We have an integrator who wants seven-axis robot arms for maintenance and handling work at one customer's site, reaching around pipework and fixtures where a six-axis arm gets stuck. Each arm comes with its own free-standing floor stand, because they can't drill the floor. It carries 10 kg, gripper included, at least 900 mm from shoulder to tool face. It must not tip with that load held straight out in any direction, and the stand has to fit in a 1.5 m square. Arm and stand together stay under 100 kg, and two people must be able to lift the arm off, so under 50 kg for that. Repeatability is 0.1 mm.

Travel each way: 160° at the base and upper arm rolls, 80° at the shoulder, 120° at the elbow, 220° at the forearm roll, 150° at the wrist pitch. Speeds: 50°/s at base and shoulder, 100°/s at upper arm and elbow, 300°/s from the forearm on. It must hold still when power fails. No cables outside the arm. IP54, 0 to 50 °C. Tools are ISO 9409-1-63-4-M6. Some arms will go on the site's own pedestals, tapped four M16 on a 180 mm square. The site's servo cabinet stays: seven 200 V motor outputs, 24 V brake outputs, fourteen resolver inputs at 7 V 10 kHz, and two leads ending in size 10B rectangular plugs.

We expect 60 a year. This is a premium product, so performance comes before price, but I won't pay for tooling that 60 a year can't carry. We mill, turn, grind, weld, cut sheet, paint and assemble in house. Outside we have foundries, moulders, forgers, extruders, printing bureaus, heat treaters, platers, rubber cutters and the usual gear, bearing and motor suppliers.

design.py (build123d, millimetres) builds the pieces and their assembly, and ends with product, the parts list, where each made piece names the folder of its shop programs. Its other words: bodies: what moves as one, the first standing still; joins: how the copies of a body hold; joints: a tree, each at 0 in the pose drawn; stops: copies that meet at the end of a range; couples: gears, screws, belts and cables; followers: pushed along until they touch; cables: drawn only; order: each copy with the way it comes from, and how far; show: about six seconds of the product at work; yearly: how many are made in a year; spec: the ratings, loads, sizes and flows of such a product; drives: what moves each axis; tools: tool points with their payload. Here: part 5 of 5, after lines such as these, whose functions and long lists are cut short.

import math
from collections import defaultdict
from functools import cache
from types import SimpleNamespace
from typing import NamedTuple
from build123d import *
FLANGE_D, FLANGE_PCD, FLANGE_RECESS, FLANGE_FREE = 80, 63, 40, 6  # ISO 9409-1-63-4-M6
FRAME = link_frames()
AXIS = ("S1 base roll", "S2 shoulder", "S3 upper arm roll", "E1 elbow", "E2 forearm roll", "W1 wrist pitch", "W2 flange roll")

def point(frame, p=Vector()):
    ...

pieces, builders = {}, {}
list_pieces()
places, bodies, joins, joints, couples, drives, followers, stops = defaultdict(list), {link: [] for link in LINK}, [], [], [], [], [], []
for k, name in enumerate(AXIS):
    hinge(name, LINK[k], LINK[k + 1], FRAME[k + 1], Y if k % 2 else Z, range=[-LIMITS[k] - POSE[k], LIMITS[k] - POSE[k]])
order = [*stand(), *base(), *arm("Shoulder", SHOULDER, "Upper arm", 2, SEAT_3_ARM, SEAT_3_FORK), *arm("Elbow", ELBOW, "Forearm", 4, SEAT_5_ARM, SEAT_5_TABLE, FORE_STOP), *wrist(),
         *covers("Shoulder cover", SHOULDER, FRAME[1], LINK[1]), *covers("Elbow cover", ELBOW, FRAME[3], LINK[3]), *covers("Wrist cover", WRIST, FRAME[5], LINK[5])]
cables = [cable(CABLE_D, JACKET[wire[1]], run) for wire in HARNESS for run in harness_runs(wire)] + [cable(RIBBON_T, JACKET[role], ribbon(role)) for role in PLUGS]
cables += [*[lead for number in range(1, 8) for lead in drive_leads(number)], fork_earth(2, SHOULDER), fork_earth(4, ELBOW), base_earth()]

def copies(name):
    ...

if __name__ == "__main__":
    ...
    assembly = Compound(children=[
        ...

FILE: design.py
        *copies("Medium motor can"),  # Medium motor can
        *copies("Medium rotor shaft"),  # Medium rotor shaft
        *copies("Medium resolver cap"),  # Medium resolver cap
        *copies("Medium circular spline"),  # Medium circular spline
        *copies("Medium flexspline"),  # Medium flexspline
        *copies("Medium wave generator"),  # Medium wave generator
        *copies("Medium key"),  # Medium key
        *copies("Medium circlip"),  # Medium circlip
        *copies("Medium stator"),  # Medium stator
        *copies("Medium windings"),  # Medium windings
        *copies("Medium magnet rotor"),  # Medium magnet rotor
        *copies("Medium brake body"),  # Medium brake body
        *copies("Medium brake disc"),  # Medium brake disc
        *copies("Medium motor resolver stator"),  # Medium motor resolver stator
        *copies("Medium motor resolver rotor"),  # Medium motor resolver rotor

        *copies("Medium output resolver stator"),  # Medium output resolver stator
        *copies("Medium output resolver rotor"),  # Medium output resolver rotor
        *copies("Medium crossed roller outer ring"),  # Medium crossed roller outer ring
        *copies("Medium crossed roller inner ring"),  # Medium crossed roller inner ring
        *copies("Medium rotor bearing outer ring"),  # Medium rotor bearing outer ring
        *copies("Medium rotor bearing inner ring"),  # Medium rotor bearing inner ring
        *copies("Medium joint seal"),  # Medium joint seal
        *copies("Medium shaft seal"),  # Medium shaft seal
        *copies("Medium V ring"),  # Medium V ring
        *copies("Medium liner"),  # Medium liner
        *copies("Medium steady bush"),  # Medium steady bush
        *copies("Medium O ring"),  # Medium O ring
        *copies("Medium clamp O ring"),  # Medium clamp O ring
        *copies("Medium wave spring"),  # Medium wave spring
        *copies("Small gear housing"),  # Small gear housing
        *copies("Small bearing clamp"),  # Small bearing clamp
        *copies("Small output collar"),  # Small output collar
        *copies("Small hub disc"),  # Small hub disc
        *copies("Small flexspline washer"),  # Small flexspline washer
        *copies("Small cable tube"),  # Small cable tube
        *copies("Small motor plate"),  # Small motor plate
        *copies("Small motor can"),  # Small motor can
        *copies("Small rotor shaft"),  # Small rotor shaft
        *copies("Small resolver cap"),  # Small resolver cap
        *copies("Small circular spline"),  # Small circular spline
        *copies("Small flexspline"),  # Small flexspline
        *copies("Small wave generator"),  # Small wave generator
        *copies("Small key"),  # Small key
        *copies("Small circlip"),  # Small circlip
        *copies("Small stator"),  # Small stator
        *copies("Small windings"),  # Small windings
        *copies("Small magnet rotor"),  # Small magnet rotor
        *copies("Small brake body"),  # Small brake body
        *copies("Small brake disc"),  # Small brake disc
        *copies("Small motor resolver stator"),  # Small motor resolver stator
        *copies("Small motor resolver rotor"),  # Small motor resolver rotor
        *copies("Small output resolver stator"),  # Small output resolver stator
        *copies("Small output resolver rotor"),  # Small output resolver rotor
        *copies("Small crossed roller outer ring"),  # Small crossed roller outer ring
        *copies("Small crossed roller inner ring"),  # Small crossed roller inner ring
        *copies("Small rotor bearing outer ring"),  # Small rotor bearing outer ring
        *copies("Small rotor bearing inner ring"),  # Small rotor bearing inner ring
        *copies("Small joint seal"),  # Small joint seal
        *copies("Small shaft seal"),  # Small shaft seal
        *copies("Small V ring"),  # Small V ring
        *copies("Small liner"),  # Small liner
        *copies("Small steady bush"),  # Small steady bush
        *copies("Small O ring"),  # Small O ring
        *copies("Small clamp O ring"),  # Small clamp O ring
        *copies("Small wave spring"),  # Small wave spring
        *copies("Button screw M6x12"),  # Button screw M6x12
        *copies("Button screw M3x6"),  # Button screw M3x6
        *copies("Dowel 6x12"),  # Dowel 6x12
        *copies("Cap screw M6x20"),  # Cap screw M6x20
        *copies("Set screw M4x5"),  # Set screw M4x5
        *copies("Cap screw M8x20"),  # Cap screw M8x20
        *copies("Dowel 6x10"),  # Dowel 6x10
        *copies("Cap screw M4x10"),  # Cap screw M4x10
        *copies("Cap screw M4x30"),  # Cap screw M4x30
        *copies("Cap screw M4x12"),  # Cap screw M4x12
        *copies("Cap screw M5x30"),  # Cap screw M5x30
        *copies("Cap screw M5x16"),  # Cap screw M5x16
        *copies("Cap screw M4x8"),  # Cap screw M4x8
        *copies("Button screw M4x8"),  # Button screw M4x8
        *copies("Cap screw M16x40"),  # Cap screw M16x40
        *copies("Cap screw M6x25"),  # Cap screw M6x25
        *copies("Dowel 5x12"),  # Dowel 5x12
        *copies("Cap screw M6x16"),  # Cap screw M6x16
        *copies("Cap screw M6x30 painted"),  # Cap screw M6x30 painted
        *copies("Dowel 5x10"),  # Dowel 5x10
        *copies("Cap screw M3x10"),  # Cap screw M3x10
        *copies("Cap screw M3x25"),  # Cap screw M3x25
        *copies("Cap screw M4x20"),  # Cap screw M4x20
        *copies("Cap screw M5x25"),  # Cap screw M5x25
        *copies("Cap screw M5x20"),  # Cap screw M5x20
        *copies("Cap screw M6x20 painted"),  # Cap screw M6x20 painted
        *copies("Cap screw M3x12"),  # Cap screw M3x12
        *copies("Dowel 3x6"),  # Dowel 3x6
        *copies("Button screw M3x10"),  # Button screw M3x10
        *copies("Cap screw M3x8"),  # Cap screw M3x8
        *copies("Cap screw M3x16"),  # Cap screw M3x16
        *copies("Dowel 4x8"),  # Dowel 4x8
        *copies("Countersunk screw M3x8 painted"),  # Countersunk screw M3x8 painted
        *copies("Set screw M3x5"),  # Set screw M3x5
        *copies("Cap screw M4x12 painted"),  # Cap screw M4x12 painted
        *copies("Countersunk screw M3x10"),  # Countersunk screw M3x10
        *copies("Countersunk screw M4x10"),  # Countersunk screw M4x10
    ])

product = {
    "name": "Seven-axis lightweight robot arm",
    "yearly": 60,
    "pieces": pieces,
    "bodies": bodies,
    "joins": joins,
    "joints": joints,
    "couples": couples,
    "followers": followers,
    "stops": stops,
    "drives": drives,  # rated: the motor's torque x ratio x 0.75, within the gear's average; the motors' heat leaves through can and flange into the link
    "tools": [{"on": "Tool flange-1", "at": point(FRAME[7]), "payload_kg": 10}],
    # The breaker, the drivers, the brake supply, a fuse for each output and the two-channel stop circuit stand in the cabinet; a stop cuts both rails, and all brakes close.
    # Motor rail: 200 V, three phases from one inverter an axis; peak 1.5 A (axes 1, 2), 1.2 A (3, 4), 0.6 A (5 to 7). Each winding's thermistor trips its inverter.
    # Brake rail: 24 V from one switched output an axis; 0.6 A (axes 1, 2), 0.4 A (3, 4), 0.25 A (5 to 7).
    # Resolver rail: 7 V 10 kHz, 50 mA each, from the cabinet's fourteen converters, which count whole turns on a back-up battery; axis 5 finds a lost count at its stop.
    # Orange cables: power connector to the power socket of axes 1 to 7 (three phases, earth and two brake cores of 0.25 mm2, 0.9 over their ETFE, in a 0.3 jacket).
    # Green cables: signal connector to the signal socket of axes 1 to 7 (six pairs of 0.03 mm2 and a shield: sines, cosines, their shared excitation, thermistor).
    # All are made up and tested on the bench. The green ones couple in the bushes of shoulder and elbow; the orange ones run through, and are threaded before their contacts go into the housings.
    # Both cables of axis 7 couple under the wrist's idle cover, and go on as two flat ribbons of the same cores.
    # Then ten leads an axis from its plugs: three to the motor, two to its thermistor, two to the brake, one to the earth screw on its can, one shielded to each resolver.
    # The drive's flange earths the link that holds it; the last three leads earth the shoulder fork, the elbow fork and, with 1.5 mm2, the base.
    # The power connector's earth contact bonds its housing and plate, and the four foot screws bond the stand, on bare spot faces.
    "cables": cables,  # one diameter from end to end; the ties that lace them into a bundle are left out
    "order": order,
    "show": [{"move": dict(zip(AXIS, pose)), "seconds": 1.5} for pose in (
        (-70, 62, 0, -12, 58, 35, 0), (-70, 76, 0, -20, 58, 29, 180), (60, 45, -50, -30, 160, -110, -180), (0, 0, 0, 0, 0, 0, 0))],
    "spec": {"grams": 35000 + 49000,
             "ip": 54, "mates": [["Tool flange-1", f"PCD {FLANGE_PCD}"]]},
}
